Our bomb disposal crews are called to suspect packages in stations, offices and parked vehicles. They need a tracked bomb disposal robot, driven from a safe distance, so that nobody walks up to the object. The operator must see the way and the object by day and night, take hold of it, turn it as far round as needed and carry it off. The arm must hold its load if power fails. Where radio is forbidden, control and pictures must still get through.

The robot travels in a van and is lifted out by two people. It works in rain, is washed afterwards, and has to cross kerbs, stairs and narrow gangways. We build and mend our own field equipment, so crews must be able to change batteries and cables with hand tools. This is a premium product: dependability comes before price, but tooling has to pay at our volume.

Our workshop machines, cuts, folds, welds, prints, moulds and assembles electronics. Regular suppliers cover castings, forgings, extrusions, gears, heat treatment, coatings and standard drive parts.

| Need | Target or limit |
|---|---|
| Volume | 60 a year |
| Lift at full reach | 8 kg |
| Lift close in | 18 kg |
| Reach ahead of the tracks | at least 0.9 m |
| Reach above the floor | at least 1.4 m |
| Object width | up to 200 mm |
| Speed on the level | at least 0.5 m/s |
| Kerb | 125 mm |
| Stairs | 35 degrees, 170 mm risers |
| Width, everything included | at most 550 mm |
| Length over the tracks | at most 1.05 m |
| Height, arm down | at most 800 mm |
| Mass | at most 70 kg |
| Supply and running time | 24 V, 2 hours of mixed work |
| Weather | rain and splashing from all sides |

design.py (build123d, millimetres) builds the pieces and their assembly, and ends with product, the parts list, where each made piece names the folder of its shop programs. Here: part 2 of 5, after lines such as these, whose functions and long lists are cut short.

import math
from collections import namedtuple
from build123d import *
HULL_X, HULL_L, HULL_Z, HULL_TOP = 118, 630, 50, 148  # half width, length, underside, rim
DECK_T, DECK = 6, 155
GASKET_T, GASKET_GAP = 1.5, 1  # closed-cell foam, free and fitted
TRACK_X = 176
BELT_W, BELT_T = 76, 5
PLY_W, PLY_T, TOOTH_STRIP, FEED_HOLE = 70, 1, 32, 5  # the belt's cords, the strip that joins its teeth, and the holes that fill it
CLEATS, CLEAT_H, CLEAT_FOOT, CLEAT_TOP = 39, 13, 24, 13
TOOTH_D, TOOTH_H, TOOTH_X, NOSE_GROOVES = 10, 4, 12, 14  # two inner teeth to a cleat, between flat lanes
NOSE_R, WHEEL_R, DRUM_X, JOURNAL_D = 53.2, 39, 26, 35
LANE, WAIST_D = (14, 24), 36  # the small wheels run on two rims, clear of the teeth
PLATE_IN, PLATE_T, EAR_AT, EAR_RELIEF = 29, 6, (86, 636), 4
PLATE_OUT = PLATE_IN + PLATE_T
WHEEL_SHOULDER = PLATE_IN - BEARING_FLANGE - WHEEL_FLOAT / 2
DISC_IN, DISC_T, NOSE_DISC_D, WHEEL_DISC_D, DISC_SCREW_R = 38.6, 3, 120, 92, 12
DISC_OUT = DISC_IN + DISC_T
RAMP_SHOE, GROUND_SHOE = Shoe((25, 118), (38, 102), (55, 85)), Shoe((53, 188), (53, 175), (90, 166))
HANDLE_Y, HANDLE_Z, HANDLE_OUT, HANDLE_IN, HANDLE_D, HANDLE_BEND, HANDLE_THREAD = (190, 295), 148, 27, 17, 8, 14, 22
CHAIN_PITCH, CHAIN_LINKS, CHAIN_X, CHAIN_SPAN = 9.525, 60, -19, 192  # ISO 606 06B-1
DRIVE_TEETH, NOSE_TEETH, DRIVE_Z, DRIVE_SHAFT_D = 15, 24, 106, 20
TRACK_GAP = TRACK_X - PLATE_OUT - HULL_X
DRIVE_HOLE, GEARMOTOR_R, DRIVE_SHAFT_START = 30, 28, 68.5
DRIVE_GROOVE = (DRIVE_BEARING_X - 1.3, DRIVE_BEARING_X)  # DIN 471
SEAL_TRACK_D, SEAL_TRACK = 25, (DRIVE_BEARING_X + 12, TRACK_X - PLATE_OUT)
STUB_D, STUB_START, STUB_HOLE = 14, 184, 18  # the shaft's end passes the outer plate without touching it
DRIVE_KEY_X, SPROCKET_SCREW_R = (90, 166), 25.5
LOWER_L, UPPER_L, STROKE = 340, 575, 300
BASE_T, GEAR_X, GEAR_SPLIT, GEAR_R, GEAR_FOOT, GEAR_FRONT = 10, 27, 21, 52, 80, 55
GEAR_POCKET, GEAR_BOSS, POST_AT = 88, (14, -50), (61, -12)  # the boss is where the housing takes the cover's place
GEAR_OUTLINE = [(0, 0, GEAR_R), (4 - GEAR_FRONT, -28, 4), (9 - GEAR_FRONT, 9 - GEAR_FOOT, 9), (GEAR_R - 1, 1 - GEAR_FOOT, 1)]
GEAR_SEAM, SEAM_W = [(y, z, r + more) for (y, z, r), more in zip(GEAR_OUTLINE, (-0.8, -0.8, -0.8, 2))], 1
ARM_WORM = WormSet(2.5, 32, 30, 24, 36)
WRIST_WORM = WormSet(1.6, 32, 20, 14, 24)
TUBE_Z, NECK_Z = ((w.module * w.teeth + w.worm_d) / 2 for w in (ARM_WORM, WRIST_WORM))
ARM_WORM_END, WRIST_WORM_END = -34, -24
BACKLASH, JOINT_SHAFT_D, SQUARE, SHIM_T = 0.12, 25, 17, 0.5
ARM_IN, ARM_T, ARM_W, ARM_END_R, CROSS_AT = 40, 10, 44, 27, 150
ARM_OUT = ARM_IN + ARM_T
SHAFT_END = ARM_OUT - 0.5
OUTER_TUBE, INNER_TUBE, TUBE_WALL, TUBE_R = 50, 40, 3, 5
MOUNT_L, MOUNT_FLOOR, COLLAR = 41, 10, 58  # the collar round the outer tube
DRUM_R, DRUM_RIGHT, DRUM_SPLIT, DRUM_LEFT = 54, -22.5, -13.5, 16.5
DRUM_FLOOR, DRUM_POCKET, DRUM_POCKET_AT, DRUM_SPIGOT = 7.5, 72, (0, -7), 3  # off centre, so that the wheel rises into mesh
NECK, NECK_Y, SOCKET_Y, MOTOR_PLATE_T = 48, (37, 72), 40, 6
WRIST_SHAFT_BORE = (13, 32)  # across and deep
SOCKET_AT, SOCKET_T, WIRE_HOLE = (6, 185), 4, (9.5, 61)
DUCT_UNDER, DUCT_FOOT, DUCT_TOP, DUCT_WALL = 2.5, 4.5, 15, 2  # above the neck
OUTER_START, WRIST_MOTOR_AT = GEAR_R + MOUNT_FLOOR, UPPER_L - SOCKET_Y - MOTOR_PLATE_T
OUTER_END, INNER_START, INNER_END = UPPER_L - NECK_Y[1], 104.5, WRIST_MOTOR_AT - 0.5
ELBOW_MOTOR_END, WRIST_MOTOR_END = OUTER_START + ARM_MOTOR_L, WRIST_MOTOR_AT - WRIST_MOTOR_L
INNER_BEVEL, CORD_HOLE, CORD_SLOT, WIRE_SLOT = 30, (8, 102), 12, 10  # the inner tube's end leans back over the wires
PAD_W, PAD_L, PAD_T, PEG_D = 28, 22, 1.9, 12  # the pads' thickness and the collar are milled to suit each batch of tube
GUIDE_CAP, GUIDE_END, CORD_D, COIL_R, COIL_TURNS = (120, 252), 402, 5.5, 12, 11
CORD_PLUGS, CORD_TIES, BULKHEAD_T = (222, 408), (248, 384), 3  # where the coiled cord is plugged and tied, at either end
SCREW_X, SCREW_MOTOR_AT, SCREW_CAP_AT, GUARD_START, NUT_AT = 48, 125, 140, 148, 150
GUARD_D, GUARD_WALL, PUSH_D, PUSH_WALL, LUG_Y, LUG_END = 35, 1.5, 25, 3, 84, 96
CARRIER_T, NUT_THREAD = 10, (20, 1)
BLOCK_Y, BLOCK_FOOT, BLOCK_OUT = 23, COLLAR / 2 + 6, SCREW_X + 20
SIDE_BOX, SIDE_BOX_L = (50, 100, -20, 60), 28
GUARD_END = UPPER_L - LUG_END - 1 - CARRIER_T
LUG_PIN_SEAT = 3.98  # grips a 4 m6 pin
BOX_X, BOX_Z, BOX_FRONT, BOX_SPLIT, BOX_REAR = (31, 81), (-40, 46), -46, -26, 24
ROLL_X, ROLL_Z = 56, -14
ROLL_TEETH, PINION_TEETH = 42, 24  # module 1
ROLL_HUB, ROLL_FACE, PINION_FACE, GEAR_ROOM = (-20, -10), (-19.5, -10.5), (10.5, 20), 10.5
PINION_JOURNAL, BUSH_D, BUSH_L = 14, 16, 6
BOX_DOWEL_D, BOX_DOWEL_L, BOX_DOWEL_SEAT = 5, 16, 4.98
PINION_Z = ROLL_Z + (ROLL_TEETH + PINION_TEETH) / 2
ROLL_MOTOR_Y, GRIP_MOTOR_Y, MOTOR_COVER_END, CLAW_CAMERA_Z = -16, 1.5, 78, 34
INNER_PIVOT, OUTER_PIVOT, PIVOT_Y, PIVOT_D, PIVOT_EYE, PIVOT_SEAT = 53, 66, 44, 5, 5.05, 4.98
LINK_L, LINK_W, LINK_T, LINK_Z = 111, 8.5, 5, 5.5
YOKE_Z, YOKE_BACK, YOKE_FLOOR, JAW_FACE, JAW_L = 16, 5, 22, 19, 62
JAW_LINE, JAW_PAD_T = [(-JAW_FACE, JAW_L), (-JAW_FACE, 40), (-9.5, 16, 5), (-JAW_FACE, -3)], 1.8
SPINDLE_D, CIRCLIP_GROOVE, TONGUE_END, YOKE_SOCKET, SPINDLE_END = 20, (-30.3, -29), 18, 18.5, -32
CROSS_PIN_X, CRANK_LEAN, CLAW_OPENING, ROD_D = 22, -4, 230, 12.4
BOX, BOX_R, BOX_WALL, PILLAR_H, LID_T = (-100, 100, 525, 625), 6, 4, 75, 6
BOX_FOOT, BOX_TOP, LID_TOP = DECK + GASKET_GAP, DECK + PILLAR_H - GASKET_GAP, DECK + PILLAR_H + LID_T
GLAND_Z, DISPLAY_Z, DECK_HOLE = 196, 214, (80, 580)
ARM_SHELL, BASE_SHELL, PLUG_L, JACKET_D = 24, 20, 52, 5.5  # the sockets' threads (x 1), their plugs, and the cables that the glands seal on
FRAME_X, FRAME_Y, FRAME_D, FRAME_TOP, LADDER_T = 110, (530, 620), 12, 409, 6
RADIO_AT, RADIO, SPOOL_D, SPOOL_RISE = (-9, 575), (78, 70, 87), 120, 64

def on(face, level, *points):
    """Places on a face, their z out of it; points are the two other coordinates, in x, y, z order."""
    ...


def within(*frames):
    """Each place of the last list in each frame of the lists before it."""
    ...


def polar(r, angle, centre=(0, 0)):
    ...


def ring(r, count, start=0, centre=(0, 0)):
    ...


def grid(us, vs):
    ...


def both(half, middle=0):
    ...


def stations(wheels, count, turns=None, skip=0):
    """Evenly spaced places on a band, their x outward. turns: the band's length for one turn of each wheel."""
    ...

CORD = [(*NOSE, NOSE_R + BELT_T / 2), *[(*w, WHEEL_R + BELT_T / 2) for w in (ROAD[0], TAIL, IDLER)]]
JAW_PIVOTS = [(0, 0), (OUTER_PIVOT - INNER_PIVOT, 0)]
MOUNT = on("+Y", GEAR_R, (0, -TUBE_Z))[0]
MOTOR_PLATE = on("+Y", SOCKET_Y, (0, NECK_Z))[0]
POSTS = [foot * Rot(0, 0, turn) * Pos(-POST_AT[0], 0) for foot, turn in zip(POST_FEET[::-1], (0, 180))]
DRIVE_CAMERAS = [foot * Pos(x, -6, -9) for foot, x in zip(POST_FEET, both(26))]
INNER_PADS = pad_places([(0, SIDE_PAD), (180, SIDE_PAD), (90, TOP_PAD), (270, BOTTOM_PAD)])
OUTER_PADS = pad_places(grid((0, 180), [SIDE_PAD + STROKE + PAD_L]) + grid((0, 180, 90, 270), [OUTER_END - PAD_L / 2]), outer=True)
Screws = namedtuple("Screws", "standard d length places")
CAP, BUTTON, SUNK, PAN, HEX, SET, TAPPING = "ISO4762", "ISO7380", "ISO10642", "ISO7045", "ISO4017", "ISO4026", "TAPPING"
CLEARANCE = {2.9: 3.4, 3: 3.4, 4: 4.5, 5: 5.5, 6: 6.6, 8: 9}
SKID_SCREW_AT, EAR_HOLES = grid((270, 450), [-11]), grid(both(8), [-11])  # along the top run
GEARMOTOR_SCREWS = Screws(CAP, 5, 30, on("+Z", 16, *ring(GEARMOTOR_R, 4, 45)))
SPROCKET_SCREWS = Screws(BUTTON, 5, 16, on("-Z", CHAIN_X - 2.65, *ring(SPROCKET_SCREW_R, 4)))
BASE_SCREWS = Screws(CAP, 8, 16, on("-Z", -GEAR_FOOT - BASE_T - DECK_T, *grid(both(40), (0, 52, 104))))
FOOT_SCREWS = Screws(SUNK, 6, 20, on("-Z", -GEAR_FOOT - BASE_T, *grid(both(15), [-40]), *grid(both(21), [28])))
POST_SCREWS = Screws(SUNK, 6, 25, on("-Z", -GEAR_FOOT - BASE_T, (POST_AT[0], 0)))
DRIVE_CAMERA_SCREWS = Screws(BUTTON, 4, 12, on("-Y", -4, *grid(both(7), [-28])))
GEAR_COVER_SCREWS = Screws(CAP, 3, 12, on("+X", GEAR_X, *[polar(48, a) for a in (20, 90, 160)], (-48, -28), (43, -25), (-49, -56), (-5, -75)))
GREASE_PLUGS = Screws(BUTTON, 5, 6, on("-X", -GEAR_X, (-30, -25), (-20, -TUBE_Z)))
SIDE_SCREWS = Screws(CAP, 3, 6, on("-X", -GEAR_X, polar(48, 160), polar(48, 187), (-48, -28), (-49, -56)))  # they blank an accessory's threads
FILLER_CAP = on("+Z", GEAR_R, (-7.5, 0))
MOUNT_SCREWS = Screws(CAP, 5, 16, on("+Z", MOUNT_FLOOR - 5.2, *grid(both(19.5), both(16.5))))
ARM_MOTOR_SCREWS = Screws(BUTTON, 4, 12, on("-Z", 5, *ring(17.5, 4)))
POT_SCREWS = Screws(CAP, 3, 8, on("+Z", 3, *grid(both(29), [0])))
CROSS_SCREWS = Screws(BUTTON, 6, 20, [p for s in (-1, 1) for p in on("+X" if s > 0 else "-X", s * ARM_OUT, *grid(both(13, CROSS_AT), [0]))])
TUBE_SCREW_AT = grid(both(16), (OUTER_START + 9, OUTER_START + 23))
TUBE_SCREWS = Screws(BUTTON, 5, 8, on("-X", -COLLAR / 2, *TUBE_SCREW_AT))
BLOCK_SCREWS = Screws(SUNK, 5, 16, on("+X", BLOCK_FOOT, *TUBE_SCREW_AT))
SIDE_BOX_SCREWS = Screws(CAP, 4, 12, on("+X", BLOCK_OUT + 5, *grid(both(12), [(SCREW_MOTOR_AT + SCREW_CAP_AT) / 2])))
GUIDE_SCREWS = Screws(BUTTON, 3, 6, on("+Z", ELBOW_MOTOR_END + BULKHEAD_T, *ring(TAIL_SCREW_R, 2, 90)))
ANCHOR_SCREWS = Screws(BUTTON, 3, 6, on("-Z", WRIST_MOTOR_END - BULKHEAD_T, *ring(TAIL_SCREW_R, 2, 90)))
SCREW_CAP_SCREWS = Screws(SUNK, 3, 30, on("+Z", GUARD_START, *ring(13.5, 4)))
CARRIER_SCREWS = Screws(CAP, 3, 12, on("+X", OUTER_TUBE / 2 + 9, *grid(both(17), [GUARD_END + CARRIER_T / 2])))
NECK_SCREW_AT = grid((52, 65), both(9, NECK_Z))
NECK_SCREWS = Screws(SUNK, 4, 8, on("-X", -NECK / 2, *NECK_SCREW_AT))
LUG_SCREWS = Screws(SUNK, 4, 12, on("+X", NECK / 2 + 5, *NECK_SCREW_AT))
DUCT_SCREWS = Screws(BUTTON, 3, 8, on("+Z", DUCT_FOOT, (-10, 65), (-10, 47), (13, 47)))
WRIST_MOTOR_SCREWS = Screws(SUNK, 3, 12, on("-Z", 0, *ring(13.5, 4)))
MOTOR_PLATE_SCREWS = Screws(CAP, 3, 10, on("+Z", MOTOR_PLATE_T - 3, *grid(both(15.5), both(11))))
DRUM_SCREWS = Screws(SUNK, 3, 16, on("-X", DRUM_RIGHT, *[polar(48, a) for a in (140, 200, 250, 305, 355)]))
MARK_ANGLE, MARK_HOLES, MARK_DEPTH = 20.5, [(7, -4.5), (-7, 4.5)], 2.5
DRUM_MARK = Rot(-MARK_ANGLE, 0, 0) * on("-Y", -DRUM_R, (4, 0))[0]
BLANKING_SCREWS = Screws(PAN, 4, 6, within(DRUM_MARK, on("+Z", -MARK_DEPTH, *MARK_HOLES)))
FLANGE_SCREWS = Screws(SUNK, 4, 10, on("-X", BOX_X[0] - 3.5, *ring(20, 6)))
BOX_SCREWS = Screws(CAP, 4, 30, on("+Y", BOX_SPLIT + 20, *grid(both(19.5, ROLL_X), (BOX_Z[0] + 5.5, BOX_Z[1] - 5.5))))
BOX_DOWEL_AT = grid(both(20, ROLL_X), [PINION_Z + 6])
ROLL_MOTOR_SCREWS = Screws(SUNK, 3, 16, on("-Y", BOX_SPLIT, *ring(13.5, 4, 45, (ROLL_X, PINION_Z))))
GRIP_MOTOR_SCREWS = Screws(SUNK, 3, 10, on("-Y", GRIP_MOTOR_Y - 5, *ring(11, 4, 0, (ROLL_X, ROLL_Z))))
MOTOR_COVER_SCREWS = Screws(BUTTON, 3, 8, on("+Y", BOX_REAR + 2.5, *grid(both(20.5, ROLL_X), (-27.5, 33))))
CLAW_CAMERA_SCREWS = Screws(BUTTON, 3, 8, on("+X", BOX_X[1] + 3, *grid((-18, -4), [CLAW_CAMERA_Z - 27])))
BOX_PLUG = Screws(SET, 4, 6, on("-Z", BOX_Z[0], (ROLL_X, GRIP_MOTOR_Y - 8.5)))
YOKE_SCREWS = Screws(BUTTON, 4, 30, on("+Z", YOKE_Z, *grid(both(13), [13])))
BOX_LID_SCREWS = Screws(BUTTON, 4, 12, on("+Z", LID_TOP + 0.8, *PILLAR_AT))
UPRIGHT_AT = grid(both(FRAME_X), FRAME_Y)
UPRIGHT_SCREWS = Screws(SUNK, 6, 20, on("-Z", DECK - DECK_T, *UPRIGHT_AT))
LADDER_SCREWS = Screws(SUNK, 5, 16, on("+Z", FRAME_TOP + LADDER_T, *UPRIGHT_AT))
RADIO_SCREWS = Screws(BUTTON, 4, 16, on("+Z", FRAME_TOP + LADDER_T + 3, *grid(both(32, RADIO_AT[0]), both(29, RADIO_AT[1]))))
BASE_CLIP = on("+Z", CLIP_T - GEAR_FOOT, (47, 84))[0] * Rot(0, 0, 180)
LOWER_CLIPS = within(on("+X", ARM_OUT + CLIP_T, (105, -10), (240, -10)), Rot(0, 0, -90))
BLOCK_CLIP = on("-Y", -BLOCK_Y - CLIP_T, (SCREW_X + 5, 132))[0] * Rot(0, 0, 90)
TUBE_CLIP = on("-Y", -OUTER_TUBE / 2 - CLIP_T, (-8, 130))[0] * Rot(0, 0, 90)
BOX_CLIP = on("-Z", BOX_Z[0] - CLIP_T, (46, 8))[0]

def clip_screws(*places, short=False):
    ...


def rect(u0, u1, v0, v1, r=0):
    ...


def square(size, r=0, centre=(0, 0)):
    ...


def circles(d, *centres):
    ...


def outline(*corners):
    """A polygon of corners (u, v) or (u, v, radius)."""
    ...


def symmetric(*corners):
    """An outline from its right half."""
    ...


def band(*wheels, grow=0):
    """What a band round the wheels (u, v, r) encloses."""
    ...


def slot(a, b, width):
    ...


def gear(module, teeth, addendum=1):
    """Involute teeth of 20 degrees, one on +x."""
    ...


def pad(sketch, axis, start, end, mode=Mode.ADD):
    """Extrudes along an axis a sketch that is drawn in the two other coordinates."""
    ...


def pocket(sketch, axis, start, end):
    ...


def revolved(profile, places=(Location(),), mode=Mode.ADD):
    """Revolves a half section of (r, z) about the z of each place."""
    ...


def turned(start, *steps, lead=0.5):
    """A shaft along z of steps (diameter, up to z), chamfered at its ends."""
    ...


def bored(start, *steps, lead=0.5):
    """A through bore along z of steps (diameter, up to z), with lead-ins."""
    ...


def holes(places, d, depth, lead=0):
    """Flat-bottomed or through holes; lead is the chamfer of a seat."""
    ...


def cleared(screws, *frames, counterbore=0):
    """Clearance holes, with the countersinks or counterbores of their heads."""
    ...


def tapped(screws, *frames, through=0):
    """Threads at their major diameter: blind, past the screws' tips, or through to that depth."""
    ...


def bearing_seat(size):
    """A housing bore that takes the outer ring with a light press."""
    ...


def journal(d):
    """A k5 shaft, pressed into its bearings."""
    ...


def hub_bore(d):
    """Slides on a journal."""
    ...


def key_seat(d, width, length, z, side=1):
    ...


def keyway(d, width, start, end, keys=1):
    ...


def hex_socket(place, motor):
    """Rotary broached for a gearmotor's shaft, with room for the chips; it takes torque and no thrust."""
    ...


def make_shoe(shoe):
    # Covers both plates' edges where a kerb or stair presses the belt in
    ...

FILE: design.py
def make_ramp_skid():
    return make_shoe(RAMP_SHOE)


def make_ground_skid():
    return make_shoe(GROUND_SHOE)


def make_guide_ear():
    with BuildPart() as ear:
        pad(symmetric((16, -18, 3), (16, 12, 10), (9, 29, 5)), "Z", 0, 10)
        pocket(rect(-20, 20, -3, 30), "Z", 0, EAR_RELIEF)
        cleared(Screws(SUNK, 5, 25, on("+Z", 10, *EAR_HOLES)))
    return ear.part


def wheel_ends():
    tapped(Screws(HEX, 6, 16, on("+Z", DISC_OUT, *ring(DISC_SCREW_R, 2)) + on("-Z", -DISC_OUT, *ring(DISC_SCREW_R, 2))))


def make_road_wheel(lightened=True):
    seat, (inner, outer) = WHEEL_SHOULDER, LANE
    with BuildPart() as wheel:
        turned(-DISC_IN, (journal(JOURNAL_D), -seat), (38.5, -outer), (2 * WHEEL_R, -inner), (WAIST_D, inner), (2 * WHEEL_R, outer), (38.5, seat),
               (journal(JOURNAL_D), DISC_IN))
        bored(-DISC_IN, (12, DISC_IN))
        if lightened:
            pocket(circles(14, *ring(28, 10)), "Z", -outer, outer)
        wheel_ends()
    return wheel.part


def make_tail_wheel():
    # Tail wheels and idlers are steel: they carry the belt's tension, and their weight offsets the arm's
    return make_road_wheel(lightened=False)


def make_nose_wheel():
    seat = WHEEL_SHOULDER
    with BuildPart() as wheel:
        turned(-DISC_IN, (journal(JOURNAL_D), -seat), (38.5, CHAIN_X + 2.65), (60, -TOOTH_X), (2 * NOSE_R, DRUM_X), (38.5, seat),
               (journal(JOURNAL_D), DISC_IN))
        bored(-DISC_IN, (12, DISC_IN))
        pocket(circles(TOOTH_D + 1, *ring(NOSE_R + TOOTH_D / 2 - TOOTH_H, NOSE_GROOVES)), "Z", -TOOTH_X, DRUM_X)
        pocket(circles(90) - circles(40), "Z", 0, DRUM_X)
        pocket(circles(12, *ring(38, NOSE_GROOVES, 180 / NOSE_GROOVES)), "Z", -TOOTH_X, 0)
        tapped(SPROCKET_SCREWS)
        wheel_ends()
    return wheel.part


def make_disc(d, count, hole):
    with BuildPart() as disc:
        pad(circles(d), "Z", 0, DISC_T)
        pocket(circles(hole, *ring(d / 2 - hole - 2, count)), "Z", 0, DISC_T)
        pocket(circles(CLEARANCE[6], *ring(DISC_SCREW_R, 2)), "Z", 0, DISC_T)
    return disc.part


def make_nose_disc():
    return make_disc(NOSE_DISC_D, 14, 12)


def make_wheel_disc():
    return make_disc(WHEEL_DISC_D, 10, 11)


def make_belt_cords():
    # A flat belt whose cords were wound taut and cured on a round drum; two running lanes hold them on the pitch line
    with BuildPart() as carcass:
        pad(band(*CORD, grow=PLY_T / 2) - band(*CORD, grow=-BELT_T / 2), "Z", *both(PLY_W / 2))
        pocket(band(*CORD, grow=-PLY_T / 2), "Z", *both(TOOTH_STRIP / 2))
        for tooth in stations(CORD, 2 * CLEATS):
            holes(within(tooth, on("+X", PLY_T)), FEED_HOLE, BELT_T)
    return carcass.part


def make_track_belt():
    """Cover, cleats and teeth, moulded on the corded carcass, which is stretched over the mould's core and lies on it with both lanes."""
    # The 2 mm cover cures in the track's outline, not round
    with BuildPart() as cleat:
        loft([Plane.YZ.offset(BELT_T / 2 - 2) * rect(*both(CLEAT_FOOT / 2), *both(BELT_W / 2 - 0.5)),
              Plane.YZ.offset(BELT_T / 2 + CLEAT_H) * rect(*both(CLEAT_TOP / 2), *both(BELT_W / 2 - 3))], ruled=True)
        chamfer(cleat.faces().sort_by(Axis.X)[-1].edges().filter_by(Axis.Z), 2)
    with BuildPart() as room:
        pad(band(*CORD, grow=-BELT_T / 2), "Z", *both(BELT_W / 2))
        pocket(circles(TOOTH_D, *within(stations(CORD, 2 * CLEATS), Pos(TOOTH_D / 2 - TOOTH_H - BELT_T / 2, 0))), "Z", *both(TOOTH_X))
    with BuildPart() as belt:
        pad(band(*CORD, grow=BELT_T / 2), "Z", *both(BELT_W / 2))
        add([place * cleat.part for place in stations(CORD, CLEATS)])
        add([room.part, make_belt_cords()], mode=Mode.SUBTRACT)
    return belt.part


def make_drive_shaft():
    """It runs in the gearmotor and in one bearing on the gearmotor's pilot; the seal's track is wider than all that the lip passes."""
    slip, (start, end) = DRIVE_SHAFT_D - 0.02, SEAL_TRACK
    with BuildPart() as shaft:
        turned(DRIVE_SHAFT_START, (slip, DRIVE_GROOVE[0]), (DRIVE_SHAFT_D - 1, DRIVE_GROOVE[1]), (journal(DRIVE_SHAFT_D), start), (SEAL_TRACK_D, end),
               (slip, STUB_START), (STUB_D, TRACK_X + PLATE_OUT + 10))
        revolved([(0, end), (SEAL_TRACK_D / 2, end), (SEAL_TRACK_D / 2 - 1.5, end + 4), (0, end + 4)])  # DIN 3760 lead-in
        for z in DRIVE_KEY_X:
            key_seat(DRIVE_SHAFT_D, 6, 20, z)
    return shaft.part


def make_drive_housing():
    # Carries the drive shaft outside the hull
    with BuildPart() as housing:
        turned(0, (68, TRACK_GAP))
        bored(0, (bearing_seat("6004"), SEAL_TRACK[0] - HULL_X), (35, TRACK_GAP))  # seats of the pilot with a 6004 bearing, and of a 25 x 35 x 7 seal
        cleared(GEARMOTOR_SCREWS, counterbore=8)
    return housing.part


def make_handle():
    half = (HANDLE_Y[1] - HANDLE_Y[0]) / 2
    with BuildPart() as handle:
        with BuildLine(Plane.XZ) as path:
            FilletPolyline((-half, -HANDLE_IN), (-half, HANDLE_OUT), (half, HANDLE_OUT), (half, -HANDLE_IN), radius=HANDLE_BEND)
        sweep(Pos(-half, 0, -HANDLE_IN) * circles(HANDLE_D), path.line)
    return handle.part


# ---------------------------------------------------------------- shoulder, lower arm and elbow
def make_base_plate():
    with BuildPart() as plate:
        pad(symmetric((29, -52, 4), (29, -22, 5), (70, -22, 5), (70, 120, 5)), "Z", -GEAR_FOOT - BASE_T, -GEAR_FOOT)
        pocket(rect(-24, 24, 56, 104, 8), "Z", -GEAR_FOOT - BASE_T, -GEAR_FOOT)
        tapped(BASE_SCREWS, through=16)
        tapped(clip_screws(BASE_CLIP), through=12)
        cleared(FOOT_SCREWS)
        cleared(POST_SCREWS, POSTS)
    return plate.part


def make_camera_post():
    with BuildPart() as post:
        pad(outline((54, -GEAR_FOOT), (68, -GEAR_FOOT), (72, -43, 6), (100, -43, 2), (100, -31, 2), (58, -31, 6)), "Y", *both(6))
        tapped(POST_SCREWS)
        tapped(DRIVE_CAMERA_SCREWS, POSTS[0].inverse(), DRIVE_CAMERAS[1], through=16)
    return post.part


def gear_boss(play=0):
    return rect(GEAR_BOSS[0] - play, 2 * GEAR_R, -2 * GEAR_FOOT, GEAR_BOSS[1] + play, 10 + play)


def make_gear_housing():
    with BuildPart() as housing:
        pad(band(*GEAR_OUTLINE), "X", -GEAR_X, GEAR_SPLIT)
        chamfer(housing.faces().sort_by(Axis.X)[0].edges(), 0.8)
        pad(band(*GEAR_OUTLINE) & gear_boss(), "X", GEAR_SPLIT, GEAR_X)
        pocket(square(4 * GEAR_R) - band(*GEAR_SEAM), "X", *both(SEAM_W / 2))  # the middle seam is a groove, so the worm's seats stay whole
        holes(on("+X", GEAR_SPLIT), GEAR_POCKET, GEAR_SPLIT + 13, lead=0.5)
        holes(on("+X", -13), bearing_seat("6005"), 12, lead=0.5)
        holes(on("-X", -GEAR_X), 40, 2)
        holes([MOUNT], bearing_seat("7904"), 8, lead=0.5)  # the bore steps down to the far bearing
        holes([MOUNT], 36, GEAR_R - ARM_WORM_END - 9)
        holes(on("+Y", ARM_WORM_END + 9, (0, -TUBE_Z)), bearing_seat("7002"), 9, lead=0.5)
        holes([MOUNT], 24, GEAR_R - ARM_WORM_END + 2)
        tapped(GREASE_PLUGS, through=15)
        tapped(SIDE_SCREWS)
        holes(FILLER_CAP, 6, 10)  # M6
        tapped(GEAR_COVER_SCREWS)
        tapped(MOUNT_SCREWS, MOUNT)
        tapped(FOOT_SCREWS)
    return housing.part


def make_gear_cover():
    with BuildPart() as cover:
        pad(band(*GEAR_OUTLINE), "X", GEAR_SPLIT, GEAR_X)
        pocket(gear_boss(0.2), "X", GEAR_SPLIT, GEAR_X)
        chamfer(cover.faces().sort_by(Axis.X)[-1].edges(), 0.8)
        pad(circles(GEAR_POCKET - 0.1), "X", GEAR_SPLIT - 3, GEAR_SPLIT)
        pad(circles(54), "X", 13, GEAR_SPLIT)
        holes(on("-X", 13), bearing_seat("6005"), 12, lead=0.5)
        holes(on("+X", GEAR_X), 40, 2)
        cleared(GEAR_COVER_SCREWS._replace(length=GEAR_X - GEAR_SPLIT))
        tapped(POT_SCREWS, on("+X", GEAR_X), through=12)
    return cover.part


def mount_floor():
    """The worm's bearing is its pilot; the shim behind the outer ring is chosen to leave no end play."""
    holes(on("-Z", 0), BEARINGS["7904"][1] + 0.05, 2 + SHIM_T)
    holes(on("-Z", 0), ARM_MOTOR.boss, MOUNT_FLOOR)
    cleared(ARM_MOTOR_SCREWS._replace(length=MOUNT_FLOOR - 5), counterbore=5)
    cleared(MOUNT_SCREWS, counterbore=5.2)


def make_motor_mount():
    # Carries the shoulder's gearmotor
    with BuildPart() as mount:
        pad(rect(TUBE_Z - GEAR_FOOT, GEAR_X, *both(GEAR_X - 2), 3), "Z", 0, MOUNT_FLOOR)
        mount_floor()
    return mount.part


def make_elbow_mount():
    """Carries the elbow's gearmotor and, in a collar round it, the outer tube."""
    with BuildPart() as mount:
        pad(square(COLLAR, TUBE_R + 2), "Z", 0, MOUNT_L)
        pocket(square(OUTER_TUBE + 0.1, TUBE_R + 0.05), "Z", MOUNT_FLOOR, MOUNT_L)
        chamfer(mount.faces().sort_by(Axis.Z)[-1].inner_wires()[0].edges(), 0.6)
        mount_floor()
        pocket(circles(CLEARANCE[5], *[(u, z - GEAR_R) for u, z in TUBE_SCREW_AT]), "Y", *both(COLLAR / 2))
    return mount.part


def worm_thread(gears):
    """One right-hand start with flanks of 20 degrees and chamfered ends; its groove crosses +x at z = 0."""
    lead, slope = math.pi * gears.module, math.tan(math.radians(20))
    r, deep, high = gears.worm_d / 2, 1.25 * gears.module, 1.1 * gears.module
    section = outline((r - deep, deep * slope - lead / 4), (r + high, -high * slope - lead / 4),
                      (r + high, high * slope + lead / 4), (r - deep, lead / 4 - deep * slope))
    end, root = gears.thread / 2, r - gears.module
    revolved([(root, end), (r + high, end), (r + high, end - 0.6 * (gears.module + high))], on("+Z", 0) + on("-Z", 0), Mode.SUBTRACT)
    with BuildPart() as groove:
        with BuildLine() as path:
            Helix(lead, lead, r)
        sweep(Plane.XZ * section, path.line, is_frenet=True)
    turns = math.ceil(gears.thread / 2 / lead + 0.4)
    for k in range(-turns, turns):
        add(Pos(0, 0, k * lead) * groove.part, mode=Mode.SUBTRACT)


def make_arm_worm(grinding=0):
    # Its own two bearings take all of its thrust; their journals are ground after hardening
    half = ARM_WORM.thread / 2
    with BuildPart() as worm:
        turned(ARM_WORM_END, (journal(15) + grinding, ARM_WORM_END + 9), (18, -half), (ARM_WORM.worm_d + 2 * ARM_WORM.module, half),
               (23, GEAR_R - 7), (journal(20) + grinding, GEAR_R + 2))
        worm_thread(ARM_WORM)
        hex_socket(on("+Z", GEAR_R + 2)[0], ARM_MOTOR)
    return worm.part


def make_wrist_worm(grinding=0):
    # Its own two bearings take all of its thrust; their journals are ground after hardening
    half = WRIST_WORM.thread / 2
    with BuildPart() as worm:
        turned(WRIST_WORM_END, (journal(10) + grinding, WRIST_WORM_END + 6), (13, -half), (WRIST_WORM.worm_d + 2 * WRIST_WORM.module, half),
               (15, SOCKET_Y - 6), (journal(12) + grinding, SOCKET_Y))
        worm_thread(WRIST_WORM)
        hex_socket(on("+Z", SOCKET_Y)[0], WRIST_MOTOR)
    return worm.part


def make_worm_wheel(gears, hub, keys, web=0):
    # Throated round the worm, on which it bears in lines; each gap is drawn as a helix of the worm's lead angle
    module, half = gears.module, gears.face / 2
    pitch, wrap, lead = module * gears.teeth / 2, gears.worm_d, 2 * math.pi * gears.module
    tip, edge = pitch + 1.3 * module, 0.6 * module
    gaps = circles(2 * pitch + 2.7 * module) - Rot(0, 0, 180 / gears.teeth) * gear(module, gears.teeth, 1.4)
    gap_axis = Pos(pitch + wrap, 0, 0) * Rot(90, 0, 0) * Pos(0, 0, -lead / 10) * Rot(0, 0, 144)
    with BuildPart() as gap:
        with BuildLine() as path:
            Helix(lead, lead / 5, wrap)
        sweep(gaps.faces().sort_by(Axis.X)[-1], gap_axis * path.wire(), is_frenet=True)
    with BuildPart() as wheel:
        rim = outline((0, -half), (tip - edge, -half), (tip, edge - half), (tip, half - edge), (tip - edge, half), (0, half))
        rim -= circles(gears.worm_d - 2 * module, (pitch + gears.worm_d / 2, 0))
        revolve(Plane.XZ * rim, Axis.Z)
        add([Rot(0, 0, 360 * (k + 0.5) / gears.teeth) * gap.part for k in range(gears.teeth)], mode=Mode.SUBTRACT)
        for start in (-half, web / 2) if web else ():
            pocket(circles(2 * pitch - 7 * module) - circles(42), "Z", start, start + half - web / 2)
        pad(circles(36), "Z", hub[0] + 0.5, hub[1] - 0.5)
        pad(circles(29), "Z", *hub)  # lands for the bearings' inner rings
        bored(hub[0], (hub_bore(JOINT_SHAFT_D), hub[1]))
        keyway(JOINT_SHAFT_D, 8, *hub, keys)
    return wheel.part


def make_arm_worm_wheel():
    return make_worm_wheel(ARM_WORM, both(13), 2, web=10)


def make_wrist_worm_wheel():
    return make_worm_wheel(WRIST_WORM, (-DRUM_FLOOR, -DRUM_SPLIT), 1)


def make_joint_shaft():
    # Keyed to the worm wheel; its squares drive the arm plates
    with BuildPart() as shaft:
        turned(-ARM_IN, (journal(JOINT_SHAFT_D), ARM_IN))
        pad(square(SQUARE - 0.04, 1), "Z", *both(SHAFT_END))
        for side in (-1, 1):
            key_seat(JOINT_SHAFT_D, 8, 25, 0, side)
        tapped(Screws(SUNK, 6, 16, on("+Z", ARM_OUT + 5) + on("-Z", -ARM_OUT - 5)))
    return shaft.part


def make_joint_hub():
    with BuildPart() as hub:
        turned(25, (32, GEAR_X + 1), (48, ARM_IN), lead=1)
        bored(25, (JOINT_SHAFT_D + 0.1, ARM_IN))
    return hub.part


def make_end_washer():
    with BuildPart() as washer:
        turned(0, (30, 5))
        cleared(Screws(SUNK, 6, 16, on("+Z", 5)))
    return washer.part


def make_arm_plate():
    through = ("X", ARM_IN, ARM_OUT)
    with BuildPart() as plate:
        pad(rect(0, LOWER_L, *both(ARM_W / 2)), *through)
        pad(circles(2 * ARM_END_R, (0, 0), (LOWER_L, 0)), *through)
        fillet([e for e in plate.edges().filter_by(Axis.X) if abs(abs(e.center().Z) - ARM_W / 2) < 0.01], 40)
        for y in (0, LOWER_L):
            pocket(square(SQUARE, centre=(y, 0)), *through)
        cleared(CROSS_SCREWS)
        tapped(clip_screws(*LOWER_CLIPS), through=12)
    return plate.part


def make_cross_block():
    with BuildPart() as block:
        pad(rect(*both(ARM_IN), *both(22, CROSS_AT)), "Z", -8, 8)
        pocket(circles(16, *grid(both(18), [CROSS_AT])), "Z", -8, 8)
        tapped(CROSS_SCREWS)
    return block.part


# ---------------------------------------------------------------- telescope: z runs from the elbow to the wrist, y is up
def make_outer_tube():
    with BuildPart() as tube:
        pad(square(OUTER_TUBE, TUBE_R), "Z", OUTER_START, OUTER_END)
        pocket(square(OUTER_TUBE - 2 * TUBE_WALL, TUBE_R - TUBE_WALL), "Z", OUTER_START, OUTER_END)
        pocket(circles(TUBE_SCREWS.d, *TUBE_SCREW_AT), "X", *both(OUTER_TUBE / 2))
        pocket(slot((CORD_HOLE[0], GEAR_R), CORD_HOLE, CORD_SLOT), "Y", -OUTER_TUBE / 2, 0)  # it slides on past the laid wires
        holes(within(OUTER_PADS, Pos(0, 0, TUBE_WALL)), PEG_D, TUBE_WALL)
        tapped(CARRIER_SCREWS, through=13)
        tapped(clip_screws(TUBE_CLIP, short=True), through=6)
    return tube.part


def make_inner_tube():
    lean = INNER_TUBE * math.tan(math.radians(INNER_BEVEL))
    with BuildPart() as tube:
        pad(square(INNER_TUBE, TUBE_R) - square(INNER_TUBE - 2 * TUBE_WALL, TUBE_R - TUBE_WALL), "Z", INNER_START - lean, INNER_END)
        pocket(outline((-INNER_TUBE, INNER_START - lean), (INNER_TUBE, INNER_START - lean), (-INNER_TUBE, INNER_START + lean)), "X", *both(INNER_TUBE))
        holes(within(INNER_PADS, Pos(0, 0, TUBE_WALL)), PEG_D, TUBE_WALL)
        pocket(circles(NECK_SCREWS.d, *[(z - NECK_Z, UPPER_L - y) for y, z in NECK_SCREW_AT]), "X", *both(INNER_TUBE / 2))
        pocket(slot(*grid(WIRE_HOLE[:1], (UPPER_L - WIRE_HOLE[1], UPPER_L)), WIRE_SLOT), "Y", 0, INNER_TUBE / 2)  # the wired wrist slides in
    return tube.part


def make_wear_pad():
    # Its peg holds it in one tube; it runs greased on the other's hard-anodised wall. Two pairs meet as the end stop
    with BuildPart() as shoe:
        pad(rect(*both(PAD_W / 2), *both(PAD_L / 2), 2), "Z", -PAD_T, 0)
        pad(circles(PEG_D + 0.06), "Z", 0, TUBE_WALL)
        chamfer(shoe.faces().sort_by(Axis.Z)[-1].edges(), 0.4)
    return shoe.part


def make_guard_carrier():
    """Carries the guard's front end and guides the push tube."""
    foot, end = OUTER_TUBE / 2, GUARD_END + CARRIER_T
    with BuildPart() as carrier:
        pad(band((foot + 1, -20, 1), (SCREW_X, 0, GUARD_D / 2), (foot + 1, 20, 1)), "Z", GUARD_END, end)
        pad(circles(GUARD_D - 2 * GUARD_WALL - 0.4, (SCREW_X, 0)), "Z", GUARD_END - 6, GUARD_END)
        chamfer(carrier.faces().sort_by(Axis.Z)[0].edges(), 0.8)
        pocket(circles(PUSH_D + 0.6, (SCREW_X, 0)), "Z", GUARD_END - 6, end)
        cleared(CARRIER_SCREWS, counterbore=25)
    return carrier.part


def make_cord_guide():
    # Screwed to the elbow motor, it shields the wires beside it from the inner tube. The plugs lie in its open bay, and the coiled cord
    # is slipped over its rod and tied under its bridge
    (start, end), inside, bay = GUIDE_CAP, ARM_MOTOR.d - 1.7, ELBOW_MOTOR_END + BULKHEAD_T
    side = inside / 2 + 1.2
    with BuildPart() as guide:
        pad(square(2 * side, 2), "Z", start, CORD_PLUGS[0] + 6)
        chamfer(guide.faces().sort_by(Axis.Z)[-1].edges(), 0.5)
        pocket(square(inside, 0.8), "Z", start, end)
        pocket(rect(*both(side), 9, side), "Z", bay, end)
        pad(symmetric((side, ELBOW_MOTOR_END), (side, end - 5), (side - 3, end)), "Y", -4, 9)
        pocket(rect(*both(side - 3), start, end - 8, 2), "Y", -4, 9)
        pad(rect(-4, 4, *both(side)), "Z", ELBOW_MOTOR_END, bay)
        pad(rect(-5, 5, CORD_D / 2 - COIL_R + 0.2, 0), "Z", end - 8, end)
        turned(end - 4, (12, GUIDE_END), lead=2)
        pocket(circles(6), "Z", end - 8, GUIDE_END)
        for x in both(7.5):  # the tie's way
            pocket(rect(*both(0.8, x), *both(1.6, CORD_TIES[0])), "Y", -4, 9)
        cleared(GUIDE_SCREWS)
    return guide.part


def make_cord_anchor():
    # Screwed to the wrist motor; the cord is tied to its finger, so that the plugs beside its arm bear no pull
    finger = both(4, CORD_TIES[1])
    with BuildPart() as anchor:
        pad(outline((-15, 6), (-4, -2), (-4, -15, 2), (4, -15, 2), (4, 15, 2), (-15, 15)), "Z", WRIST_MOTOR_END - BULKHEAD_T, WRIST_MOTOR_END)
        pad(rect(-15, -11.5, 6, 15), "Z", finger[0], WRIST_MOTOR_END)
        pad(rect(-15, -CORD_D / 2 - 0.2, 9, 15), "Z", *finger)
        pocket(rect(-7.6, -6, *both(1.6, CORD_TIES[1])), "Y", 9, 15)  # the tie's way
        cleared(ANCHOR_SCREWS)
    return anchor.part


def make_screw_block():
    heel, step = OUTER_TUBE / 2 + 0.2, GEAR_R + MOUNT_L + 0.5
    with BuildPart() as block:
        pad(outline((COLLAR / 2, OUTER_START), (BLOCK_FOOT, OUTER_START), (BLOCK_FOOT, SCREW_MOTOR_AT), (BLOCK_OUT, SCREW_MOTOR_AT),
                    (BLOCK_OUT, SCREW_CAP_AT), (heel, SCREW_CAP_AT), (heel, step), (COLLAR / 2, step)), "Y", *both(BLOCK_Y))
        for bed in (rect(-9.8, 9.8, OUTER_START, SCREW_MOTOR_AT - 10), rect(-15, 15, SCREW_MOTOR_AT - 20, SCREW_MOTOR_AT, 5.5)):  # the motor's bed
            pocket(bed, "X", SCREW_X - SCREW_MOTOR.d / 2 - 0.5, BLOCK_FOOT)
        holes(on("+Z", SCREW_CAP_AT, (SCREW_X, 0)), bearing_seat("71800"), 10, lead=0.5)
        holes(on("+Z", SCREW_CAP_AT, (SCREW_X, 0)), 17, 13)
        holes(on("-Z", SCREW_MOTOR_AT, (SCREW_X, 0)), 16, 3)
        holes(within(Pos(SCREW_X, 0), SCREW_CAP_SCREWS.places), CLEARANCE[3], GUARD_START - SCREW_MOTOR_AT)
        cleared(BLOCK_SCREWS)
        tapped(SIDE_BOX_SCREWS)
        tapped(clip_screws(BLOCK_CLIP, short=True))
    return block.part


def make_side_box():
    # It stands over the screw block, for a disruptor's terminals; no disruptor is carried, so it is empty
    (left, right, low, high), start = SIDE_BOX, SCREW_CAP_AT - SIDE_BOX_L
    with BuildPart() as box:
        pad(rect(*SIDE_BOX, 7), "Z", start, SCREW_CAP_AT)
        fillet(box.faces().filter_by(Axis.Z).edges(), 3)
        pocket(rect(left, BLOCK_OUT, low, BLOCK_Y), "Z", start, SCREW_CAP_AT)
        pocket(rect(left + 2.5, right - 2.5, BLOCK_Y + 2.5, high - 2.5, 4.5), "Z", start + 2.5, SCREW_CAP_AT - 2.5)
        holes(on("-Y", BLOCK_Y, (BLOCK_OUT - 8, SCREW_CAP_AT - 8)), 10, 3)
        cleared(SIDE_BOX_SCREWS, counterbore=right - BLOCK_OUT)
    return box.part


def make_screw_cap():
    # Holds the lead screw's bearings and the guard
    with BuildPart() as cap:
        turned(SCREW_CAP_AT, (40, GUARD_START + 14))
        bored(SCREW_CAP_AT, (16, GUARD_START), (GUARD_D + 0.1, GUARD_START + 14))
        cleared(SCREW_CAP_SCREWS)
    return cap.part


def make_guard_tube():
    with BuildPart() as tube:
        pad(circles(GUARD_D), "Z", GUARD_START, GUARD_END)
        pocket(circles(GUARD_D - 2 * GUARD_WALL), "Z", GUARD_START, GUARD_END)
    return tube.part

def make_push_tube():
    # Joins the lead nut to the wrist
    start, end = NUT_AT + 10, UPPER_L - LUG_Y
    with BuildPart() as tube:
        pad(circles(PUSH_D), "Z", start, end)
        pocket(circles(PUSH_D - 2 * PUSH_WALL), "Z", start, end)
        holes(on("-Z", start), NUT_THREAD[0], 20)  # M20 x 1 for the nut
        pocket(circles(4, (0, end - 6)), "Y", *both(PUSH_D))
    return tube.part


def make_push_lug():
    foot, clear, reach = NECK / 2, OUTER_TUBE / 2 + 1, SCREW_X + 16
    with BuildPart() as lug:
        pad(outline((foot, 46), (foot + 5, 46), (foot + 5, 70.5), (foot + 10, 70.5), (foot + 10, LUG_Y), (reach, LUG_Y), (reach, LUG_END),
                    (clear, LUG_END), (clear, NECK_Y[1] - 0.5), (foot, NECK_Y[1] - 0.5)), "Z", *both(16, NECK_Z))
        holes(on("+Y", LUG_END, (SCREW_X, NECK_Z)), PUSH_D + 0.2, LUG_END - LUG_Y, lead=0.5)
        pocket(circles(LUG_PIN_SEAT, (SCREW_X, LUG_Y + 6)), "Z", *both(16, NECK_Z))
        cleared(LUG_SCREWS)
    return lug.part


# ---------------------------------------------------------------- wrist
def neck_outline(play=0):
    (front, rear), (low, high) = NECK_Y, both(NECK / 2 + play, NECK_Z)
    return outline((front - play, low, 6 + play), (rear, low), (rear, high), (front - play, high))


def make_wrist_drum():
    with BuildPart() as drum:
        pad(circles(2 * DRUM_R), "X", DRUM_SPLIT, DRUM_LEFT)
        pad(outline((0, 0), (70, 0), (70, NECK_Z + NECK / 2), (NECK_Y[0], NECK_Z + NECK / 2), polar(DRUM_R, 97.8)), "X", DRUM_SPLIT, DRUM_LEFT)
        pocket(rect(DRUM_R, 90, -20, NECK_Z - NECK / 2, 7), "X", DRUM_SPLIT, DRUM_LEFT)
        pad(neck_outline(), "X", *both(NECK / 2))
        pocket(square(INNER_TUBE + 0.2, TUBE_R + 0.1, (0, NECK_Z)), "Y", SOCKET_Y, NECK_Y[1])
        chamfer(drum.faces().sort_by(Axis.Y)[-1].inner_wires()[0].edges(), 0.6)
        holes([MOTOR_PLATE], bearing_seat("7901"), 7, lead=0.5)  # the bore steps down to the far bearing and its shim
        holes([MOTOR_PLATE], 23.5, SOCKET_Y - WRIST_WORM_END - 6)
        holes(on("+Y", WRIST_WORM_END + 6, (0, NECK_Z)), bearing_seat("7900"), 6 + SHIM_T, lead=0.5)
        holes([MOTOR_PLATE], 16, SOCKET_Y - WRIST_WORM_END + 4.5)
        holes(on("-X", DRUM_SPLIT, DRUM_POCKET_AT), DRUM_POCKET, DRUM_FLOOR - DRUM_SPLIT, lead=0.5)
        holes(on("-X", DRUM_FLOOR), bearing_seat("6805"), 7, lead=0.5)
        holes(on("+X", DRUM_LEFT), 33, 2)
        holes(on("+Z", NECK_Z + NECK / 2, WIRE_HOLE), 10, 5)
        tapped(DUCT_SCREWS, Pos(0, 0, NECK_Z + NECK / 2), through=9)
        extrude(DRUM_MARK * slot(*MARK_HOLES, 8.6), MARK_DEPTH, both=True, mode=Mode.SUBTRACT)
        holes([DRUM_MARK], 5, 7)
        tapped(BLANKING_SCREWS)
        tapped(DRUM_SCREWS)
        tapped(MOTOR_PLATE_SCREWS, MOTOR_PLATE)
        tapped(POT_SCREWS, on("+X", DRUM_LEFT))
        cleared(NECK_SCREWS)
        cleared(LUG_SCREWS)
    return drum.part


def make_wrist_cover():
    with BuildPart() as cover:
        pad(circles(2 * DRUM_R), "X", DRUM_RIGHT, DRUM_SPLIT)
        chamfer(cover.faces().sort_by(Axis.X)[0].edges(), 1)
        pocket(neck_outline(0.3), "X", DRUM_RIGHT, DRUM_SPLIT)
        pad(circles(DRUM_POCKET - 0.1, DRUM_POCKET_AT) - circles(46), "X", DRUM_SPLIT, DRUM_SPLIT + DRUM_SPIGOT)  # lines the two bearings up
        for angle in (162, 215):  # notches to lever it off
            pocket(slot(polar(DRUM_R - 0.5, angle), polar(DRUM_R + 5, angle), 5), "X", DRUM_RIGHT, DRUM_RIGHT + 4)
        holes(on("+X", DRUM_SPLIT), bearing_seat("6805"), 7, lead=0.5)
        holes(on("-X", DRUM_RIGHT), 33, 2)
        cleared(DRUM_SCREWS)
    return cover.part


def make_socket_duct():
    """Leads the claw's wires from the neck back over the outer tube to their socket."""
    x, y = WIRE_HOLE

    def plan(inset):
        return rect(*both(9.5 - inset, x), y - 8 + inset, SOCKET_AT[1], 3) + square(32 - 2 * inset, 2, SOCKET_AT)

    with BuildPart() as duct:
        pad(rect(-16, 20, 39, 70, 3), "Z", 0, DUCT_FOOT)
        pad(plan(0), "Z", DUCT_UNDER, DUCT_TOP)
        pocket(plan(DUCT_WALL), "Z", DUCT_UNDER + DUCT_WALL, DUCT_TOP - DUCT_WALL)
        pocket(circles(9, WIRE_HOLE), "Z", 0, DUCT_UNDER + DUCT_WALL)
        pocket(circles(16, SOCKET_AT), "Z", DUCT_TOP - DUCT_WALL, DUCT_TOP)
        pad(rect(41, 51, DUCT_FOOT, 14) - rect(44, 48, 7, 10), "X", 2, 7)  # a bridge for the cable tie
        cleared(DUCT_SCREWS)
    return duct.part


def make_wrist_motor_plate():
    # Screwed to the drum, it takes the worm's thrust
    with BuildPart() as plate:
        pad(square(INNER_TUBE, TUBE_R), "Z", 0, MOTOR_PLATE_T)
        holes(on("+Z", MOTOR_PLATE_T), WRIST_MOTOR.boss, MOTOR_PLATE_T)
        cleared(WRIST_MOTOR_SCREWS)
        cleared(MOTOR_PLATE_SCREWS, counterbore=3)
    return plate.part


def make_wrist_shaft():
    with BuildPart() as shaft:
        turned(DRUM_RIGHT + 2.2, (journal(JOINT_SHAFT_D), BOX_X[0] - 3.5), (52, BOX_X[0]))
        holes(on("+Z", BOX_X[0]), *WRIST_SHAFT_BORE)
        key_seat(JOINT_SHAFT_D, 8, 30, -10.75)
        tapped(Screws(SUNK, 6, 16, on("-Z", DRUM_RIGHT - 3)))
        cleared(FLANGE_SCREWS, on("+X", 0)[0].inverse())
    return shaft.part


def make_claw_box_front():
    axis, pinion = (ROLL_X, ROLL_Z), (ROLL_X, PINION_Z)
    with BuildPart() as case:
        pad(rect(*BOX_X, *BOX_Z, 3), "Y", BOX_FRONT, BOX_SPLIT)
        chamfer(case.faces().sort_by(Axis.Y)[0].edges(), 1)
        pocket(band((*axis, 22.7), (*pinion, 14)), "Y", BOX_SPLIT - GEAR_ROOM, BOX_SPLIT)
        holes(on("+Y", BOX_SPLIT - GEAR_ROOM, axis), bearing_seat("6904"), 8.5, lead=0.5)
        holes(on("+Y", BOX_SPLIT - GEAR_ROOM, pinion), BUSH_D, BUSH_L + 0.5)
        holes(on("+Y", BOX_SPLIT, *BOX_DOWEL_AT), BOX_DOWEL_SEAT, BOX_DOWEL_L / 2 + 1)  # reamed in one set-up with the seats
        holes(on("-Y", BOX_FRONT, axis), 32, 2)
        tapped(BOX_SCREWS)
    return case.part


def make_claw_box_rear():
    axis, pinion = (ROLL_X, ROLL_Z), (ROLL_X, PINION_Z)
    with BuildPart() as case:
        pad(rect(*BOX_X, *BOX_Z, 3), "Y", BOX_SPLIT, BOX_REAR)
        holes(on("+Y", BOX_REAR, pinion), 33, BOX_REAR - ROLL_MOTOR_Y)
        holes(on("+Y", BOX_REAR, axis), 29, BOX_REAR - GRIP_MOTOR_Y)
        holes(on("-Y", BOX_SPLIT, axis), bearing_seat("6904"), 9, lead=0.5)
        holes(on("-Y", BOX_SPLIT, *BOX_DOWEL_AT), BOX_DOWEL_D, BOX_DOWEL_L / 2 + 1)  # reamed in one set-up with the seats
        holes(on("-Y", BOX_SPLIT, axis), 30.2, GRIP_MOTOR_Y - 5 - BOX_SPLIT)
        holes(on("-Y", BOX_SPLIT, axis), 14, GRIP_MOTOR_Y - BOX_SPLIT)
        holes(on("-Y", BOX_SPLIT, pinion), BUSH_D, ROLL_MOTOR_Y - BOX_SPLIT)  # one bore for the pinion's bush and the motor's pilot
        tapped(BOX_PLUG, through=13)  # the grip screw's pin goes in here
        cleared(ROLL_MOTOR_SCREWS)
        cleared(GRIP_MOTOR_SCREWS)
        cleared(BOX_SCREWS, counterbore=30)
        tapped(FLANGE_SCREWS)
        tapped(MOTOR_COVER_SCREWS)
        tapped(CLAW_CAMERA_SCREWS)
        tapped(clip_screws(BOX_CLIP))
    return case.part


def make_motor_cover():
    axis, pinion = (ROLL_X, ROLL_Z), (ROLL_X, PINION_Z)
    with BuildPart() as cover:
        pad(band((*axis, 17.5), (*pinion, 19.5)), "Y", BOX_REAR, MOTOR_COVER_END)
        fillet(cover.faces().sort_by(Axis.Y)[-1].edges(), 5)
        pad(rect(*BOX_X, *BOX_Z, 3), "Y", BOX_REAR, BOX_REAR + 2.5)
        pocket(band((*axis, 15), (*pinion, 17)), "Y", BOX_REAR, MOTOR_COVER_END - 2.5)
        holes(on("-Z", ROLL_Z - 18, (ROLL_X, MOTOR_COVER_END - 10)), 6, 5)
        cleared(MOTOR_COVER_SCREWS)
    return cover.part


def make_roll_spindle():
    with BuildPart() as spindle:
        turned(SPINDLE_END, (journal(SPINDLE_D), CIRCLIP_GROOVE[0]), (SPINDLE_D - 1, CIRCLIP_GROOVE[1]), (journal(SPINDLE_D), -1), (23.5, 1),
               (40, YOKE_BACK))
        pad(rect(-6, 6, -18, 18, 4), "Z", YOKE_BACK, TONGUE_END)  # the tongue that drives the yoke
        bored(SPINDLE_END, (ROD_D + 0.1, TONGUE_END), lead=0.3)
        pocket(rect(-7, 7, -7, 7), "Z", YOKE_BACK, TONGUE_END)
        for side in (-1, 1):
            key_seat(SPINDLE_D, 4, 10, sum(ROLL_HUB) / 2, side)
        pocket(circles(CLEARANCE[4], *grid(both(13), [13])), "X", -6, 6)
    return spindle.part


def make_roll_gear():
    # Keyed to the spindle
    with BuildPart() as wheel:
        pad(gear(1, ROLL_TEETH), "Z", *ROLL_FACE)
        pad(circles(27), "Z", *ROLL_HUB)
        bored(ROLL_HUB[0], (hub_bore(SPINDLE_D), ROLL_HUB[1]), lead=0.3)
        keyway(SPINDLE_D, 4, *ROLL_HUB, keys=2)
    return wheel.part


def make_roll_pinion():
    # Runs in a bush in either half of the box, so the roll motor's shaft gives it torque alone
    split, d = ROLL_MOTOR_Y - BOX_SPLIT, PINION_JOURNAL - 0.04
    with BuildPart() as pinion:
        pad(gear(1, PINION_TEETH), "Z", *PINION_FACE)
        turned(split - BUSH_L, (d, split + 0.1), (BUSH_D, split + GEAR_ROOM - 0.1), (d, split + GEAR_ROOM + BUSH_L), lead=0.3)
        hex_socket(on("-Z", split - BUSH_L)[0], ROLL_GEARMOTOR)
    return pinion.part


# ---------------------------------------------------------------- claw
def make_claw_yoke():
    gap = LINK_Z + LINK_T + 0.15
    with BuildPart() as yoke:
        pad(symmetric((22, YOKE_BACK, 20), (OUTER_PIVOT + 7, 38, 8), (OUTER_PIVOT + 6, PIVOT_Y + 6, 5), (INNER_PIVOT - 4, PIVOT_Y + 6, 6),
                      (40, 36, 20), (18, 25, 30)), "Z", *both(YOKE_Z))
        pocket(rect(-80, 80, *both(gap)), "Y", YOKE_FLOOR, 60)
        pocket(rect(-18.05, 18.05, -6.03, 6.03, 4), "Y", YOKE_BACK, YOKE_SOCKET)
        pocket(circles(ROD_D + 0.6), "Y", YOKE_BACK, YOKE_FLOOR)
        for z in (-YOKE_Z, YOKE_Z - 3):
            pocket(slot((-4, 14), (4, 14), 7), "Z", z, z + 3)
            for s in (-1, 1):
                pocket(band((s * 25, 17, 4.5), (s * 52, 33, 2.5)), "Z", z, z + 3)
        holes(on("-Z", -YOKE_Z, *grid((*both(INNER_PIVOT), *both(OUTER_PIVOT)), [PIVOT_Y])), PIVOT_SEAT, 30.5)
        holes(YOKE_SCREWS.places, CLEARANCE[4], YOKE_Z)
        tapped(YOKE_SCREWS, through=2 * YOKE_Z)
    return yoke.part


def make_finger_link():
    with BuildPart() as link:
        pad(slot((0, 0), (0, LINK_L), LINK_W), "Z", 0, LINK_T)
        pocket(circles(PIVOT_EYE, (0, 0), (0, LINK_L)), "Z", 0, LINK_T)
    return link.part


def make_finger_crank():
    """The inner link; the crosshead's pin runs in the slot of its arm."""
    way, half = 180 - CRANK_LEAN, LINK_W / 2
    with BuildPart() as crank:
        pad(slot((0, 0), (0, LINK_L), LINK_W), "Z", 0, LINK_T)
        pad(band((0, 0, half), (*polar(43.5, way), 5.5)), "Z", 0, LINK_T)
        fillet(crank.edges().filter_by(Axis.Z).sort_by_distance((-half, half, 0))[0], 12)
        pocket(circles(PIVOT_EYE, (0, 0), (0, LINK_L)), "Z", 0, LINK_T)
        pocket(slot(polar(30.5, way), polar(43.5, way), PIVOT_D + 0.1), "Z", 0, LINK_T)
    return crank.part


def make_crosshead():
    with BuildPart() as head:
        pad(symmetric((12, -4), (CROSS_PIN_X + 5, -5, 4), (CROSS_PIN_X + 5, 5, 4), (8, 8)), "Z", *both(LINK_Z - 0.1))
        pocket(circles(PIVOT_SEAT, *grid(both(CROSS_PIN_X), [0])), "Z", *both(LINK_Z))
        pocket(circles(6.2), "Y", -5, 8)
    return head.part


def make_jaw():
    """Two prongs with a V for round things, on a lug between the links."""
    lug, reach = LINK_Z - 0.1, JAW_PIVOTS[1][0] + 5.5
    with BuildPart() as jaw:
        pad(outline((-15, -6), (-1, 15, 6), (-10, 40, 30), (-12.5, JAW_L, 2), *JAW_LINE), "Z", *both(YOKE_Z))
        pad(outline((-8, -5.5), (reach, -5.5, 5), (reach, 5, 5), (4, 11, 12), (-6, 28.9), (-8, 28.9)), "Z", -lug, lug)
        pocket(rect(-20, 70, -lug, lug), "X", -25, -8)
        pocket(circles(PIVOT_D, *JAW_PIVOTS), "Z", -lug, lug)
        pocket(circles(6, (14, 0)), "X", -8, reach)
    return jaw.part


def make_jaw_pad():
    """Two ribs along a prong's face."""
    with BuildPart() as strip:
        for high, start, end in ((1, -5, 5), (JAW_PAD_T, -4.2, -0.8), (JAW_PAD_T, 0.8, 4.2)):
            pad(outline(*JAW_LINE[::-1], *[(u - high, *rest) for u, *rest in JAW_LINE]), "Z", start, end)
    return strip.part


def make_jaw_pin():
    end = LINK_Z + LINK_T + 0.1
    with BuildPart() as pin:
        revolved([(0, -end), (PIVOT_D / 2 - 0.3, -end), (PIVOT_D / 2 - 0.01, 0.3 - end), (PIVOT_D / 2 - 0.01, end), (3.8, end), (3.8, end + 1), (2.6, end + 2.2), (0, end + 2.2)])
        tapped(Screws(BUTTON, 3, 8, on("-Z", -end - 0.5)))
    return pin.part


# ---------------------------------------------------------------- rear box, frame and mast
SMALL_GLANDS = on("-Y", BOX[2], (-79, GLAND_Z + 8)) + on("+X", BOX[1], (598, DISPLAY_Z))
BASE_SOCKET, ARM_SOCKET = on("-Y", BOX[2], *grid(both(54), [GLAND_Z - 6]))
PANEL = on("+Y", BOX[3], *grid((30, -30, -62), [212]))
STOP_BUTTON, MAIN_SWITCH, CHARGING_SOCKET = PANEL
BOX_VENT = on("+Y", BOX[3], (66, 215))  # the sealed box breathes through it


def box_wall(start, end):
    x0, x1, y0, y1 = BOX
    pad(rect(*BOX, BOX_R), "Z", start, end)
    pocket(rect(x0 + BOX_WALL, x1 - BOX_WALL, y0 + BOX_WALL, y1 - BOX_WALL, BOX_R - BOX_WALL), "Z", start, end)


def make_box_gasket():
    # On both rims of the box
    with BuildPart() as gasket:
        box_wall(0, GASKET_T)
    return gasket.part


def make_rear_box():
    with BuildPart() as box:
        box_wall(BOX_FOOT, BOX_TOP)
        holes(SMALL_GLANDS, 12, BOX_WALL)  # M12 x 1.5
        holes([ARM_SOCKET], ARM_SHELL, BOX_WALL)
        holes([BASE_SOCKET], BASE_SHELL, BOX_WALL)
        holes(BOX_VENT, 16, BOX_WALL)  # M16 x 1.5
        holes(PANEL, 16.2, BOX_WALL)
        holes(on("-Y", BOX[2], (0, DISPLAY_Z)), 10.2, BOX_WALL)
    return box.part


def make_box_lid():
    with BuildPart() as lid:
        pad(rect(*BOX, BOX_R), "Z", LID_TOP - LID_T, LID_TOP)
        cleared(BOX_LID_SCREWS)
    return lid.part


def make_upright():
    with BuildPart() as rod:
        pad(circles(FRAME_D), "Z", DECK, FRAME_TOP)
        for screws in (UPRIGHT_SCREWS, LADDER_SCREWS):
            tapped(screws._replace(places=screws.places[:1]), Pos(*UPRIGHT_AT[0]).inverse())
    return rod.part


def make_ladder():
    (front, rear), through = FRAME_Y, ("Z", FRAME_TOP, FRAME_TOP + LADDER_T)
    left, right = both(32, RADIO_AT[0])
    with BuildPart() as ladder:
        pad(rect(*both(FRAME_X + 8), front - 8, rear + 8, 7), *through)
        for x0, x1 in ((-140, left - 7), (left + 7, right - 7), (right + 7, 140)):
            pocket(rect(x0, x1, front + 8, rear - 8, 4), *through)
        cleared(LADDER_SCREWS)
        cleared(RADIO_SCREWS)
    return ladder.part
